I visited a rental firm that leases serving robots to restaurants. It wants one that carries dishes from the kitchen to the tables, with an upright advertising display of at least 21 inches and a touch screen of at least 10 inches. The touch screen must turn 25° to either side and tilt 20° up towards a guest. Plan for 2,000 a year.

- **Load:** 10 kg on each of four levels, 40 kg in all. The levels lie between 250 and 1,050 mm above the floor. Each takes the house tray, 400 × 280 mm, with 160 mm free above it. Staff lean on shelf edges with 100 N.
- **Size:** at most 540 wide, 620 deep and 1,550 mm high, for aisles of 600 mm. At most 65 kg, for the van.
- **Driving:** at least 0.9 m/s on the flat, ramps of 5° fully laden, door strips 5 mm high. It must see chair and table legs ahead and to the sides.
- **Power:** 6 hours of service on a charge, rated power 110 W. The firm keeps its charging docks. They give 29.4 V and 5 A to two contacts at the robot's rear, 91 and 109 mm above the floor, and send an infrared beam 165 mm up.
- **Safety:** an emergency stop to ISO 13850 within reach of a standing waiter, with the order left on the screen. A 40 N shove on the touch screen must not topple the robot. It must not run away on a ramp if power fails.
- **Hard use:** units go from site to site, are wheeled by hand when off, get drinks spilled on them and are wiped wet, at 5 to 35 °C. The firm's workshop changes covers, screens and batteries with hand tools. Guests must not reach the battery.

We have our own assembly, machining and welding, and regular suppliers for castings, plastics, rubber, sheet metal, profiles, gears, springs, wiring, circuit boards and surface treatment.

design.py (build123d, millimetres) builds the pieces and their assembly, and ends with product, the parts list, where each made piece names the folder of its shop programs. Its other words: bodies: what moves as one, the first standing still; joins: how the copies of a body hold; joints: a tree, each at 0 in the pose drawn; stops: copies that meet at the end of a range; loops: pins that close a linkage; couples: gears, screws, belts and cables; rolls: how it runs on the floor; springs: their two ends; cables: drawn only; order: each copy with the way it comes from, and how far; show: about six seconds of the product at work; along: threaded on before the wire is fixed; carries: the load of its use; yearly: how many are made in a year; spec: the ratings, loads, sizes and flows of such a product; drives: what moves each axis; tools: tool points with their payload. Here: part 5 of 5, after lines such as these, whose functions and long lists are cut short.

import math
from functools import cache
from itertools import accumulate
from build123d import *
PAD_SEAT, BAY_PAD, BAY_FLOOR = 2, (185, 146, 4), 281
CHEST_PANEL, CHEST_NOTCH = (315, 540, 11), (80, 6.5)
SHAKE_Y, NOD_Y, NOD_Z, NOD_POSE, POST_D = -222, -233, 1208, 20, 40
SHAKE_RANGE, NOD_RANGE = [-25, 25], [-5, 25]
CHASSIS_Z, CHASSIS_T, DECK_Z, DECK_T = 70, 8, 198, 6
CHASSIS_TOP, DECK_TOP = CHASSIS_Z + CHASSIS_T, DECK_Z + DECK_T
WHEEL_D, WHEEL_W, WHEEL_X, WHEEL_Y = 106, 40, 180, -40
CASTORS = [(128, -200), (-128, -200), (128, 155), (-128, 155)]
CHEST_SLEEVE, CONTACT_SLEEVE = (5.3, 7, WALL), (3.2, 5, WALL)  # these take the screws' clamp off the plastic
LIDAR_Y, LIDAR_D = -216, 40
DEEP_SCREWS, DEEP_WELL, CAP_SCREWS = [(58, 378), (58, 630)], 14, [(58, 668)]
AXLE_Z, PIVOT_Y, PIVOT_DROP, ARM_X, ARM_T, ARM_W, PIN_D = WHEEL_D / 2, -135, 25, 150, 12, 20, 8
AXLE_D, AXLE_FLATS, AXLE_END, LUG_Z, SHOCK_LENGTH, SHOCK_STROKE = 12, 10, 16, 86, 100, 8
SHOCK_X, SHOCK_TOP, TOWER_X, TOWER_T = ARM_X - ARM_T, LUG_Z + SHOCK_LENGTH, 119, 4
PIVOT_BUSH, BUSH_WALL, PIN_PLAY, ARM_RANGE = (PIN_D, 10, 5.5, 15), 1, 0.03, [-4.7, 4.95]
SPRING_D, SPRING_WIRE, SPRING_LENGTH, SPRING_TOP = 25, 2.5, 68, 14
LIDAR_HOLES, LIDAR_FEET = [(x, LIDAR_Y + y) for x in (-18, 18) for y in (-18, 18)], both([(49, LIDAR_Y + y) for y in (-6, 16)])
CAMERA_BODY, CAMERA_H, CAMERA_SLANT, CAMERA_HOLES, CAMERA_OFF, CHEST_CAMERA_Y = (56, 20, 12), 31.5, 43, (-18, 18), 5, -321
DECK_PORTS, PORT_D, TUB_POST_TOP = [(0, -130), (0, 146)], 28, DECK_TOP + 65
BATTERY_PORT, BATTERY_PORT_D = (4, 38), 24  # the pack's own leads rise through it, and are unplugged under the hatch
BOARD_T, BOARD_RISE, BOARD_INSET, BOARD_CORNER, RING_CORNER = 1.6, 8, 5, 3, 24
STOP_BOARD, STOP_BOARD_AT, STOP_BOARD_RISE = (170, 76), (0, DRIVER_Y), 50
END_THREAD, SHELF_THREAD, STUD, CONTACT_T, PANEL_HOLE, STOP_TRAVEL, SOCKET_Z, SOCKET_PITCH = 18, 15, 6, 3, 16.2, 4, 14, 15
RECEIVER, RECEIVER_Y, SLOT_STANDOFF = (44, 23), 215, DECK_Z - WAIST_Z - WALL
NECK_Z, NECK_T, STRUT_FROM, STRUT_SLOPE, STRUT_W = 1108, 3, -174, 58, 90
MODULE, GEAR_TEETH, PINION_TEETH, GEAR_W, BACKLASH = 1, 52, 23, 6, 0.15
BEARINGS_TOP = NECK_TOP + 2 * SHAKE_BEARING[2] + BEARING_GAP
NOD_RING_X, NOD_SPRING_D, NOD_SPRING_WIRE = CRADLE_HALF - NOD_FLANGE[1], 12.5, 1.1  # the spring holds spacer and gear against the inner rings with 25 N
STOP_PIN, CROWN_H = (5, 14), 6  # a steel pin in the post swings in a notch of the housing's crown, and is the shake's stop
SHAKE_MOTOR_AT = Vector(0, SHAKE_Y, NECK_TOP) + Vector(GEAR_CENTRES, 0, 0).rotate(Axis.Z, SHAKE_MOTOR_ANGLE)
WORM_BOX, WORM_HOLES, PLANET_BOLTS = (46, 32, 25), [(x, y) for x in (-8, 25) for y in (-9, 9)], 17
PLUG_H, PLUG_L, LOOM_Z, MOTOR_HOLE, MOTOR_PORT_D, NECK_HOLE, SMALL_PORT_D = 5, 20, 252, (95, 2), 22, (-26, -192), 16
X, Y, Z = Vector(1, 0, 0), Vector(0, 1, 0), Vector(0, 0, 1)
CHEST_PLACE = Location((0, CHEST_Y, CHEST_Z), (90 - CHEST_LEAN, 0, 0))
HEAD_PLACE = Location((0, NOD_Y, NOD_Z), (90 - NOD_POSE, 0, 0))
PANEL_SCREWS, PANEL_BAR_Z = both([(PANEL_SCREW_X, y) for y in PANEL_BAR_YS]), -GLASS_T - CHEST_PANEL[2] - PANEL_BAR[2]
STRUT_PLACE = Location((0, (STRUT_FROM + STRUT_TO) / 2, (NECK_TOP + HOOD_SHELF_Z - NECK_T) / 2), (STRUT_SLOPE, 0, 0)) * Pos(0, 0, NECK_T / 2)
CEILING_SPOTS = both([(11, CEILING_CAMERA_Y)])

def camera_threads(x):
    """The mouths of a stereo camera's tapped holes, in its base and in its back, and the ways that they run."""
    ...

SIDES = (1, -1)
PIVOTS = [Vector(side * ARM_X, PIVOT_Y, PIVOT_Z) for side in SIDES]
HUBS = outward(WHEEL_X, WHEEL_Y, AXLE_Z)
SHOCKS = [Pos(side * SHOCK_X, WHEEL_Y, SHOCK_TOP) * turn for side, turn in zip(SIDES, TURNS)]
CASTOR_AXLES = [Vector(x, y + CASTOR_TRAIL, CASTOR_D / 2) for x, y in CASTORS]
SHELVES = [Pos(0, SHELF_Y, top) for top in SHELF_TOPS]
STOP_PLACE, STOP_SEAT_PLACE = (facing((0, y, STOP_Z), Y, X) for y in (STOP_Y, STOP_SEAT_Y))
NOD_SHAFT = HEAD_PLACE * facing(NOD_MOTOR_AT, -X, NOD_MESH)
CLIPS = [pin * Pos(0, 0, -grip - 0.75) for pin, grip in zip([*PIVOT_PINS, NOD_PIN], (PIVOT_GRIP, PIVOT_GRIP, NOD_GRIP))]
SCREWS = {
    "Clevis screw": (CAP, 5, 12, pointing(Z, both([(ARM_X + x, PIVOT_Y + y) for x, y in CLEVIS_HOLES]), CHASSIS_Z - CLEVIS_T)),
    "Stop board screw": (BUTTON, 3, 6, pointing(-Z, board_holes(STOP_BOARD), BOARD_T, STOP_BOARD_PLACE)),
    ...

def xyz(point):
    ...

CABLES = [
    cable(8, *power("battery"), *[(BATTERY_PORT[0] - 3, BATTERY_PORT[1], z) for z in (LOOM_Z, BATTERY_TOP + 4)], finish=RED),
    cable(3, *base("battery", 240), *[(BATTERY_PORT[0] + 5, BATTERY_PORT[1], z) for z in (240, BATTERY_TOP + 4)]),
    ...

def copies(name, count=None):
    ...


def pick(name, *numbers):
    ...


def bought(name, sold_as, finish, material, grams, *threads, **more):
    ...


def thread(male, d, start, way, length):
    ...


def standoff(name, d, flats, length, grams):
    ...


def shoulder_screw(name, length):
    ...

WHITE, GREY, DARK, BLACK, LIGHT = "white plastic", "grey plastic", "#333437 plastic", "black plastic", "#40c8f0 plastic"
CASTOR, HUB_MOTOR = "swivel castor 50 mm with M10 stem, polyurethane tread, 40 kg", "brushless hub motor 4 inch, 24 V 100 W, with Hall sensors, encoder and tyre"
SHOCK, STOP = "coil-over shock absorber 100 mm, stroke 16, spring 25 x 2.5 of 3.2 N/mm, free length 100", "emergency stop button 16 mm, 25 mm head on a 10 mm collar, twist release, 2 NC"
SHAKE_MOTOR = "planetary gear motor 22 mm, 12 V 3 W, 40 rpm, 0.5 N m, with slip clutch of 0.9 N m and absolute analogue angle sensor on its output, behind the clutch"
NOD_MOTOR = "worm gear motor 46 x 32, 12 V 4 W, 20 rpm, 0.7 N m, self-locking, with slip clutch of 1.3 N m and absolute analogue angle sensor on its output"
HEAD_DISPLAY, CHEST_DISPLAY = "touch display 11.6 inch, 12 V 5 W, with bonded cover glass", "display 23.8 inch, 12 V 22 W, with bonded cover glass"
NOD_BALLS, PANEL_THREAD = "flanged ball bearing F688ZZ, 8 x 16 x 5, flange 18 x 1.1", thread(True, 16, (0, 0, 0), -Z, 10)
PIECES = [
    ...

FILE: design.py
    bought("Contact sleeve", "brass spacer sleeve {} x {} x {}".format(*CONTACT_SLEEVE), "brass", "brass", 0.3),
    bought("Chest sleeve", "steel spacer sleeve {} x {} x {}".format(*CHEST_SLEEVE), "zinc steel", "steel", 0.4),
    *[{name: {"bought": size}} for name, size in [("Castor nut", "ISO7040 M10"), ("Axle nut", "ISO7040 M12"), ("Shock nut", "ISO7040 M8"), ("Contact nut", "ISO10511 M3"), ("E-clip", "DIN6799 6"),
                                                  ("Shake outer ring", "BEARING 6805"), ("Shake inner ring", "BEARING 6805")]],
    bought("Castor stem", CASTOR, "zinc steel", "steel", 45, thread(True, 10, (0, 0, 0), Z, 22)),
    bought("Castor fork", CASTOR, "zinc steel", "steel", 70),
    bought("Castor wheel", CASTOR, "dark grey rubber", "polyurethane", 55),
    bought("Pivot bush", "flanged plain bush 8 x 10 x 5.5, flange 15, steel-backed PTFE", "zinc steel", "steel", 2),
    bought("Hub stator", HUB_MOTOR, "steel", "steel", 750, thread(True, AXLE_D, (0, 0, ARM_X - ARM_T / 2 - WHEEL_X), -Z, AXLE_END)),
    bought("Hub wheel", HUB_MOTOR, "black rubber", "polyurethane", 1100),
    bought("Shock body", SHOCK, "black anodised", "aluminium", 50),
    bought("Shock rod", SHOCK, "chrome", "steel", 35),
    bought("Shock spring", SHOCK, "red paint", "spring steel", 35),
    shoulder_screw("Upper shock screw", SHOCK_X + ARM_T // 2 - TOWER_X),
    shoulder_screw("Lower shock screw", ARM_T),
    bought("Battery", "lithium-ion battery pack 25.9 V 26.8 Ah, 30 A, with protection board, charge switch, thermistor and CAN gauge, on flying leads", "black plastic", "plastic", 3400),
    bought("Battery pad", "self-adhesive EPDM foam pad 40 x 25 x 5", "black rubber", "foam", 0.7),
    bought("Battery trim", "soft EPDM edge guard for an 8 mm panel", "black rubber", "rubber", 30),
    bought("Hatch gasket", "self-adhesive EPDM foam strip 4 x 3, closed cell", "black rubber", "foam", 1.9),
    *[bought(f"{name} seal", "self-adhesive EPDM foam strip 3 x 1.5, closed cell", "black rubber", "foam", 0.2) for name in ("Column", "Post")],
    bought("Wheel driver", "dual hub motor servo driver 24 V, 2 x 15 A, CAN, with quick-stop input", "black anodised", "aluminium", 450),
    bought("Navigation computer", "fanless navigation computer 12 V 15 W", "black anodised", "aluminium", 420),
    bought("Interface computer", "fanless Android computer 12 V 10 W, with radio and audio amplifier", "aluminium", "aluminium", 380),
    bought("Antenna", "self-adhesive flexible antenna 2.4 GHz, 50 ohm, 2 dBi, 45 x 12, on a coaxial lead", BLACK, "plastic", 0.6),
    bought("Lidar", "2D lidar 25 m, 12 V 3 W", BLACK, "plastic", 190, *[thread(False, 3, (x, y - LIDAR_Y, 0), Z, 6) for x, y in LIDAR_HOLES]),
    bought("Stereo camera", "stereo depth camera, USB 5 V 2 W", BLACK, "aluminium", 40, *[thread(False, 3, start, way, 6) for x in CAMERA_HOLES for start, way in camera_threads(x)]),
    bought("Ceiling camera", "infrared ceiling camera, USB 5 V 1 W", BLACK, "aluminium", 30, *[thread(False, 3, (x, 0, 0), Z, 6) for x, _ in CEILING_SPOTS]),
    bought("Dish camera", "barrel camera 16 mm, USB 5 V 0.5 W", BLACK, "plastic", 8),
    bought("Dock receiver", "infrared docking receiver 5 V 0.1 W", BLACK, "plastic", 20),
    bought("Power switch", "latching push switch 16 mm, 36 V 2 A", "stainless steel", "stainless steel", 14, PANEL_THREAD),
    bought("Release switch", "latching push switch 16 mm, 1 NC, 36 V 20 A", "red plastic", "stainless steel", 20, PANEL_THREAD),
    bought("Charge socket", "panel socket 16 mm, 2 poles, 36 V 7 A", "nickel", "brass", 14, PANEL_THREAD),
    bought("Neck socket", "panel socket 16 mm, 6 poles, 4 A", "nickel", "brass", 14, PANEL_THREAD),
    bought("Stop switch", STOP, BLACK, "plastic", 12, PANEL_THREAD),
    bought("Stop button", STOP, "red plastic", "plastic", 5),
    bought("Panel nut", "panel nut M16 x 1, 19 across flats", "nickel", "brass", 3, thread(False, 16, (0, 0, 0), Z, 3)),
    *[bought(f"{name} grommet", f"rubber grommet for a {hole} mm hole, {hole} x {hole - 4}, {panel} mm panel", "black rubber", "rubber", grams)
      for name, hole, panel, grams in (("Deck", PORT_D, DECK_T, 2), ("Battery", BATTERY_PORT_D, DECK_T, 1.8), ("Motor", MOTOR_PORT_D, CHASSIS_T, 1.9), ("Neck", SMALL_PORT_D, NECK_T, 0.9))],
    standoff("Slot standoff", 4, 7, SLOT_STANDOFF, 10),
    standoff("Tub standoff", 4, 7, TUB_POST_TOP - DECK_TOP, 24),
    standoff("Stop board standoff", 3, 5.5, STOP_BOARD_RISE, 11),
    standoff("Board standoff", 3, 5.5, BOARD_RISE, 2),
    bought("Shake motor", SHAKE_MOTOR, "steel", "steel", 85, *[thread(False, 2.5, (side * PLANET_BOLTS / 2, 0, 0), -Z, 4) for side in SIDES]),
    bought("Shake shaft", SHAKE_MOTOR, "steel", "steel", 4),
    bought("Nod motor", NOD_MOTOR, "zinc steel", "zinc", 165, *[thread(False, 3, (x, y, 0), -Z, 5) for x, y in WORM_HOLES]),
    bought("Nod shaft", NOD_MOTOR, "steel", "steel", 4),
    bought("Nod outer ring", NOD_BALLS, "steel", "steel", 3),
    bought("Nod inner ring", NOD_BALLS, "steel", "steel", 1.4),
    bought("Shake stop pin", "hardened dowel pin {} m6 x {}, steel, ISO 8734".format(*STOP_PIN), "ground steel", "hardened steel, 60 HRC", 2.1),
    bought("Nod spring", f"compression spring {NOD_SPRING_D} x {NOD_SPRING_WIRE} of 2.9 N/mm, free length 23, ends ground", "zinc steel", "spring steel", 1.5),
    bought("Circlip", "shaft circlip DIN 471 25 x 1.2, groove 23.9 x 1.3", "blackened spring steel", "spring steel", 1.838, flexible=True),
    bought("Head glass", HEAD_DISPLAY, BLACK, "glass", 320),
    bought("Head panel", HEAD_DISPLAY, "zinc steel", "steel", 280),
    bought("Chest glass", CHEST_DISPLAY, BLACK, "glass", 1030),
    bought("Chest panel", CHEST_DISPLAY, "zinc steel", "steel", 2300, *[thread(False, 4, (x, y, -CHEST_PANEL[2]), Z, 6) for x, y in PANEL_SCREWS]),
    bought("Chest tape", "double-sided acrylic foam tape 6 x 0.8", "black rubber", "foam", 6),
    bought("LED strip", "LED strip 6 mm in clear silicone, blue, 12 V 1.5 W", WHITE, "plastic", 6),
    bought("Speaker", "micro speaker 28 mm, 4 ohm, 2 W", BLACK, "steel", 6),
    bought("Guest button", "capacitive touch button 30 mm, 5 V", "light grey plastic", "plastic", 7),
]

JOINS = [
    *[[f"Pivot bush-{k + 1}", f"Swing arm-{k // 2 + 1}", "press"] for k in range(4)],
    *[[f"{arc} light arc-{k}", f"Side disc-{k}", "glue"] for arc in ("Upper", "Lower") for k in (1, 2)],
    *[[f"Edge diffuser-{k + 1}", f"Shelf tray-{k // 2 + 1}", "glue"] for k in range(6)],
    *[[f"LED strip-{k + 1}", f"Edge diffuser-{k + 1}", "glue"] for k in range(6)],
    *[[f"Shelf pad-{k}", f"Shelf tray-{k}", "rests"] for k in (1, 2, 3)],
    *[[f"Guest button-{k}", f"Pod back-{k}", "glue"] for k in (1, 2)],
    *[[f"Pod front-{k}", "Chest glass-1", "glue"] for k in (1, 2)],
    *[[f"Battery pad-{k}", "Battery strap-1", "glue"] for k in (1, 2)],  # by their own adhesive, as is the gasket
    *[[f"Antenna-{k}", "Post liner-1", "glue"] for k in (1, 2)],  # by their own adhesive
    *[[f"Speaker-{k}", "Front shell-1", "glue"] for k in (1, 2)],
    *[[f"Nod outer ring-{k}", "Head cradle-1", "press"] for k in (1, 2)],
    *[[f"Shelf bush-{k}", "Column liner-1" if k <= 8 else "Post liner-1", "glue"] for k in range(1, 11)],
    *[[strip, "Tub-1", "glue"] for strip in ("Hatch gasket-1", "Column seal-1", "Post seal-1")],
    *[[piece, "Neck bracket-1", "weld"] for piece in ("Neck gusset-1", "Neck gusset-2", "Stop seat-1")],  # TIG fillets of 2.5 mm, in a jig that holds the seat to the base; the gussets are stitched on their outer sides
    ["Shake stop pin-1", "Neck post-1", "press"],
    ["Bay pad-1", "Tub-1", "rests"],
    ["Bay pad-1", "Hatch-1", "rests"],
    ["Dock receiver-1", "Rear slot liner-1", "glue"],
    ["Dish camera-1", "Column liner-1", "glue"],
    ["Dish camera-2", "Shelf housing-1", "glue"],
    ["Head glass-1", "Head bezel-1", "glue"],
    *[["Chest tape-1", copy, "glue"] for copy in ("Chest glass-1", "Chest frame-1")],
]

HANDS = list(zip((1, 2), SIDES, ("left", "right")))
CORNERS = list(enumerate(["front left", "front right", "rear left", "rear right"], 1))
BODIES = {
    "frame": ["Chassis plate-1"],
    **{f"{hand} arm": [f"Swing arm-{k}", *pick("Pivot bush", 2 * k - 1, 2 * k), f"Hub stator-{k}", f"Axle nut-{k}", f"Lower shock screw-{k}"] for k, _, hand in HANDS},
    **{f"{hand} wheel": [f"Hub wheel-{k}"] for k, _, hand in HANDS},
    **{f"{hand} shock": [f"Shock body-{k}", f"Shock spring-{k}"] for k, _, hand in HANDS},
    **{f"{hand} rod": [f"Shock rod-{k}"] for k, _, hand in HANDS},
    **{f"{corner} fork": [f"Castor fork-{k}"] for k, corner in CORNERS},
    **{f"{corner} castor": [f"Castor wheel-{k}"] for k, corner in CORNERS},
    "neck": ["Neck post-1", "Shake stop pin-1", "Shake gear-1", "Circlip-1", *copies("Shake inner ring", 2), "Nod gear-1", "Nod gear screw-1", "Nod stop screw-1",
             "Nod spacer-1", "Nod spring-1", "Nod pin-1", "E-clip-3", *copies("Nod inner ring", 2)],
    "head": ["Head cradle-1", *copies("Nod outer ring", 2), "Nod motor-1", *copies("Nod motor screw"), *copies("Cradle screw"), "Head bezel-1", "Head glass-1", "Head panel-1", "Head back-1", *copies("Head screw")],
    "shake pinion": ["Shake shaft-1", "Pinion-1", "Pinion screw-1"],
    "nod pinion": ["Nod shaft-1", "Pinion-2", "Pinion screw-2"],
    "stop button": ["Stop button-1"],
}


def joint(name, on, moves, at, axis, kind="hinge", **more):
    return {"name": name, "type": kind, "on": on, "moves": moves, "at": xyz(at), "axis": xyz(axis), **more}


JOINTS = [
    *[item for k, side, hand in HANDS for item in (
        joint(f"{hand} suspension", "frame", f"{hand} arm", PIVOTS[k - 1], X, range=ARM_RANGE),
        joint(f"{hand} wheel", f"{hand} arm", f"{hand} wheel", HUBS[k - 1].position, X),
        joint(f"{hand} shock eye", "frame", f"{hand} shock", SHOCKS[k - 1].position, X),
        joint(f"{hand} shock stroke", f"{hand} shock", f"{hand} rod", SHOCKS[k - 1].position, Z, "slide"))],
    *[item for k, corner in CORNERS for item in (
        joint(f"{corner} swivel", "frame", f"{corner} fork", (*CASTORS[k - 1], CHASSIS_Z), Z),
        joint(f"{corner} castor", f"{corner} fork", f"{corner} castor", CASTOR_AXLES[k - 1], X))],
    joint("shake", "frame", "neck", (0, SHAKE_Y, BEARINGS_TOP), Z, range=SHAKE_RANGE),
    joint("nod", "neck", "head", (0, NOD_Y, NOD_Z), X, range=NOD_RANGE),
    joint("shake pinion", "frame", "shake pinion", SHAKE_MOTOR_AT, Z),
    joint("nod pinion", "head", "nod pinion", NOD_SHAFT.position, X),
    joint("stop", "frame", "stop button", STOP_PLACE.position, -Y, "slide", range=[0, STOP_TRAVEL], holds_by=["Stop button-1", "Stop switch-1"]),
]


def put(names, way=None, travel=40):
    step = {"put": [names] if isinstance(names, str) else names}
    return step | ({"from": xyz(way), "travel": travel} if way else {})


def steer(names, *moves):
    """A step with several straight moves, from its place outward."""
    return {"put": [names] if isinstance(names, str) else names, "path": [xyz(move) for move in moves]}


def drive(name, first=1, last=None, sunk=0):
    """The steps that drive these screws, one for each way that they point; sunk is the depth of their wells."""
    _, _, length, places = SCREWS[name]
    ways = {}
    for copy, place in list(zip(copies(name), places))[first - 1:last]:
        ways.setdefault(tuple(xyz(place.z_axis.direction)), []).append(copy)
    return [put(names, Vector(way), length + sunk + 5) for way, names in ways.items()]


def group(name, *steps):
    return {"group": name, "steps": list(steps)}


def shelf_steps(k):
    lights = [(n, side) for n, side in zip((2 * k - 1, 2 * k), SIDES)]
    return [put(f"Shelf tray-{k}"), *[put(f"Edge diffuser-{n}", -Z) for n, _ in lights], *[put(f"LED strip-{n}", -Z) for n, _ in lights],
            put(f"Shelf carrier-{k}" if k < 3 else "@top carrier", -Z, 90), *drive("Tray screw", 4 * k - 3, 4 * k),
            *([put(f"Shelf cover-{k}", -Z), *drive("Cover screw", 4 * k - 3, 4 * k)] if k < 3 else [put("@shelf housing", -Z, 90), *drive("Shelf housing screw")])]

FACE, CHEST_FACE, STRUT_FACE = (place.z_axis.direction for place in (HEAD_PLACE, CHEST_PLACE, STRUT_PLACE))
ORDER = [
    put("Chassis plate-1"), put([*copies("Motor grommet", 2), "Battery trim-1"], Z, 15),
    *[put([f"Castor {part}-{k}" for part in ("stem", "fork", "wheel")], -Z) for k, _ in CORNERS], put(copies("Castor nut", 4), Z),
    put(copies("Clevis", 2), -Z), *drive("Clevis screw"),
    put(copies("Shock tower", 2), Z), *drive("Tower screw"),
    *[step for k, side, hand in HANDS for step in (
        group(f"{hand} drive", put(f"Swing arm-{k}"), put(f"Pivot bush-{2 * k - 1}", X, 10), put(f"Pivot bush-{2 * k}", -X, 10),
              put([f"Hub stator-{k}", f"Hub wheel-{k}"], -Z, 70), put(f"Axle nut-{k}", -X * side, 20),
              put([f"Shock {part}-{k}" for part in ("body", "rod", "spring")], -X * side), put(f"Lower shock screw-{k}", -X * side)),
        steer(f"@{hand} drive", -Z * 30, X * side * 120), put(f"Pivot pin-{k}", X * side, 70), put(f"E-clip-{k}", -CLIPS[k - 1].y_axis.direction, 20), put(f"Upper shock screw-{k}", X * side, 70),
        put(f"Shock nut-{k}", -X * side, 20))],
    group("strap", put("Battery strap-1"), put(copies("Battery pad", 2), -Z, 120)), put("@strap", Z, 130), put("Wheel driver-1", Z, 140),
    group("lidar", put("Lidar bridge-1"), put(["Lidar-1", "Stereo camera-1"], Z), *drive("Lidar screw")), put("@lidar", Z, 130),
    group("dock", put("Dock block-1"), put([*copies("Dock contact", 2), "Power switch-1", "Release switch-1", "Charge socket-1"], Y), put(copies("Contact sleeve", 4), -Y, 60),
          *drive("Contact screw"), put(copies("Contact washer", 4), -Y, 60), put([*copies("Contact nut", 4), *pick("Panel nut", 1, 2, 3)], -Y, 60)),
    put("@dock", Z, 130), *drive("Chassis screw"),
    put(copies("Stop board standoff", 4), Z, 130), put("Stop board-1", Z, 80), *drive("Stop board screw"),
    put("Battery-1", -Z, 190), put("Battery tray-1", -Z, 80), *drive("Battery tray screw"),
    put(copies("Post", 4), Z, 130), *drive("Post screw"),
    group("deck", put("Deck-1"), put([*copies("Deck grommet", 2), "Battery grommet-1"], Z, 15), put([*copies("Front upright", 2), "Rear upright-1"], Z), *drive("Upright screw"),
          put(copies("Upright foot", 3), Z, 930), *drive("Foot screw"), *drive("Foot bolt"), put(copies("Slot standoff", 6), -Z),
          put(["Slot ceiling-1", "Rear slot liner-2"], -Z), put("Slot floor-1", -Z, 60), put("Rear slot liner-1", -Z, 60), put("Dock receiver-1", Y, 70), *drive("Slot screw")),
    put("@deck", Z, 100), *drive("Deck bolt"),
    put(copies("Board standoff", 8), Z), put(["Power board-1", "Base board-1"], Z), *drive("Board screw"), put(["Navigation computer-1", "Interface computer-1"], Z, 60),
    *[step for k, side, hand in HANDS for step in (
        group(f"{hand} ring", put(f"Side disc-{k}"), put([f"Upper light arc-{k}", f"Lower light arc-{k}"], -X * side), put(f"Ring board-{k}", -X * side),
              put(f"Disc bracket-{k}", -X * side), *drive("Disc screw", 4 * k - 3, 4 * k)),
        put(f"@{hand} ring", X * side, 80))],
    *drive("Deck screw"), put(copies("Tub standoff", 4), Z), put("Tub-1", Z, 870), put(["Hatch gasket-1", "Column seal-1", "Post seal-1"], Z, 870), put("Hatch-1", Z, 870), *drive("Hatch screw"),
    group("bearings", put("Neck housing-1"), put(["Shake outer ring-2", "Shake inner ring-2"], -Z), put("Bearing spacer-1", -Z), put(["Shake outer ring-1", "Shake inner ring-1"], -Z)),
    group("weldment", put("Neck bracket-1"), put(copies("Neck gusset", 2), Z, 110), put("Stop seat-1", Y, 20)),
    group("neck", put("@weldment"), put("Neck grommet-1", Z, 10), put("Neck socket-1", -Z), put("Panel nut-5", Z), put("@bearings", Z), *drive("Housing screw"),
          put(["Stop switch-1", "Stop button-1"], Y), steer("Panel nut-4", -Y * 24, Z * 30),
          put(pick("Board standoff", 9, 10, 11, 12), STRUT_FACE, 15), put("Neck board-1", STRUT_FACE, 15), *drive("Neck board screw"),
          put(["Shake motor-1", "Shake shaft-1"], Z), *drive("Shake motor screw"), put("Pinion-1", -Z), *drive("Pinion screw", 1, 1),
          put("Ceiling camera-1", Z), *drive("Ceiling camera screw")),
    put("@neck", Z), *drive("Neck bolt"), put("Hood-1", Z, 220), *drive("Hood screw"),
    group("post", put("Neck post-1"), put("Shake stop pin-1", -Y, 20), put("Nod gear-1", X), *drive("Nod gear screw")),
    group("sprung spacer", put("Nod spacer-1"), put("Nod spring-1", X, 20)),
    group("cradle", put("Head cradle-1"), *[put([f"Nod outer ring-{k}", f"Nod inner ring-{k}"], -X * side, 20) for k, side, _ in HANDS],
          put(["Nod motor-1", "Nod shaft-1"], X), *drive("Nod motor screw"), put("Pinion-2", -X, 20), *drive("Pinion screw", 2, 2),
          put("@post", -Z, 80), put("@sprung spacer", Y, 80), put("Nod pin-1", -X, 80), put("E-clip-3", -CLIPS[2].y_axis.direction, 20), *drive("Nod stop screw")),
    group("head", put("Head bezel-1"), put(["Head glass-1", "Head panel-1"], FACE), put("@cradle", -FACE, 60), *drive("Cradle screw"), put("Head back-1", -FACE, 110), *drive("Head screw")),
    put("@head", Z, 160), steer("Shake gear-1", -Z * 25, -Y * 80), steer("Circlip-1", -Z * 15, -Y * 80),
    group("column liner", put("Column liner-1"), put("Dish camera-1", -Z), put(copies("Shelf bush", 8), Y, 15)),
    group("post liner", put("Post liner-1"), put(pick("Shelf bush", 9, 10), -Y, 15), put(copies("Antenna", 2), Y)),
    steer("@column liner", Y * 150, X * 420), *drive("Stop seat screw", sunk=5), steer("@post liner", -Y * 150, X * 420),
    group("top carrier", put("Shelf carrier-3"), put([*copies("Shelf arm", 2), *pick("Stereo camera", 3, 4)], -Z), *drive("Shelf arm screw"), *drive("Side camera screw")),
    group("shelf housing", put("Shelf housing-1"), put("Dish camera-2", -Z)),
    *[step for k in (1, 2) for step in (group(f"shelf {k}", *shelf_steps(k)), put(f"@shelf {k}", X, 520), *drive("Shelf bolt", 2 * k - 1, 2 * k), *drive("Shelf bolt", 8 + k, 8 + k))],
    group("shelf 3", *shelf_steps(3)), put("@shelf 3", Y, 480), *drive("Shelf bolt", 5, 8),
    group("front shell", put("Front shell-1"), put(copies("Speaker", 2), Y)), put("@front shell", -Y, 340), put("Post cap-1", Y, 80), put("Rear shell-1", Y, 300), *drive("Liner screw", sunk=DEEP_WELL), *drive("Tub screw"),
    steer("Front skirt-1", -Z * 15, -Y * 320), put("Rear skirt-1", Y, 300), put(copies("Skirt washer", 8), -Z, 15), *drive("Skirt screw"),
    put("Front rim-1", -Z, 80), put("Rear rim-1", -Z, 80), put(copies("Rim washer", 6), -Z, 60), *drive("Rim screw"),
    group("chest back", put("Chest back-1"), put("Stereo camera-2", CHEST_FACE), *drive("Chest camera screw"), put(copies("Pod back", 2), -CHEST_FACE), *drive("Pod screw"),
          *[put(f"Guest button-{k}", X * side) for k, side, _ in HANDS]),
    put("@chest back", -Y, 120), put(copies("Chest sleeve", 4), -Y, 60), put(copies("Chest washer", 4), -Y, 60), *drive("Chest bolt"),
    group("chest front", put("Chest frame-1"), put("Chest tape-1", CHEST_FACE), put(["Chest glass-1", "Chest panel-1"], CHEST_FACE, 60),
          put(copies("Panel bar", 2), -CHEST_FACE), *drive("Panel screw"), put(copies("Pod front", 2), CHEST_FACE)),
    put("@chest front", CHEST_FACE, 80), *drive("Chest screw"),
    steer(["Bay pad-1"], Z * 100, X * 480), steer(copies("Shelf pad", 3), Z * 20, X * 520),
]

LEVELS = [("Hatch-1", (0, 0, BAY_FLOOR)), *[(f"Shelf tray-{k}", shelf.position) for k, shelf in enumerate(SHELVES, 1)]]
RATIO = GEAR_TEETH / PINION_TEETH

product = {
    "name": "Restaurant delivery robot with two screens",
    "yearly": 2000,
    "pieces": {name: entry for piece in PIECES for name, entry in piece.items()},
    "bodies": BODIES,
    "joins": JOINS,
    "joints": JOINTS,
    "stops": [{"joint": f"{hand} suspension", "at": end, "between": [f"Shock rod-{k}", f"Shock body-{k}"]} for k, _, hand in HANDS for end in ARM_RANGE],
    "loops": [{"between": [f"{hand} rod", f"{hand} arm"], "at": [side * SHOCK_X, WHEEL_Y, LUG_Z], "axis": xyz(X)} for _, side, hand in HANDS],
    "springs": [{"copy": f"Shock spring-{k}", "from": [f"{hand} shock", [side * SHOCK_X, WHEEL_Y, SHOCK_TOP - SPRING_TOP]],
                 "to": [f"{hand} rod", [side * SHOCK_X, WHEEL_Y, SHOCK_TOP - SPRING_TOP - SPRING_LENGTH]]} for k, side, hand in HANDS],
    "couples": [{"follows": "shake pinion", "drive": "shake", "ratio": -RATIO, "between": ["Pinion-1", "Shake gear-1"]},
                {"follows": "nod pinion", "drive": "nod", "ratio": RATIO, "between": ["Pinion-2", "Nod gear-1"]}],
    "drives": [*[{"joint": f"{hand} wheel", "by": [f"Hub stator-{k}", f"Hub wheel-{k}"], "rated": 3, "peak": 8, "speed": 1080} for k, _, hand in HANDS],
               {"joint": "shake", "by": ["Shake motor-1", "Shake shaft-1"], "rated": 1, "peak": 2, "speed": 105},
               {"joint": "nod", "by": ["Nod motor-1", "Nod shaft-1"], "rated": 1.4, "peak": 3, "speed": 53, "brake": True}],
    "rolls": {"along": xyz(-Y), "wheels": [*[[f"{hand} wheel", f"Hub wheel-{k}"] for k, _, hand in HANDS], *[[f"{corner} castor", f"Castor wheel-{k}"] for k, corner in CORNERS]]},
    "tools": [{"on": copy, "at": xyz(at), "payload_kg": 10} for copy, at in LEVELS],  # dishes stand on the pads over these
    "carries": [{"on": [copy], "newtons": 100} for copy, _ in LEVELS],
    "cables": CABLES,
    "order": ORDER,
    "show": [{"move": {"roll": 600}, "seconds": 2}, {"move": {"shake": 24, "nod": 12}, "light": True, "seconds": 1}, {"move": {"shake": -24}, "seconds": 1.2},
             {"move": {"shake": 0, "nod": 24}, "seconds": 0.8}, {"move": {"nod": 0}, "seconds": 0.6}, {"move": {"roll": 0}, "seconds": 1.5}],
    "spec": {"size": [486, 555, 1399], "grams": 58000, "volts": 25.9, "watts": 110, "run_hours": 6},
}
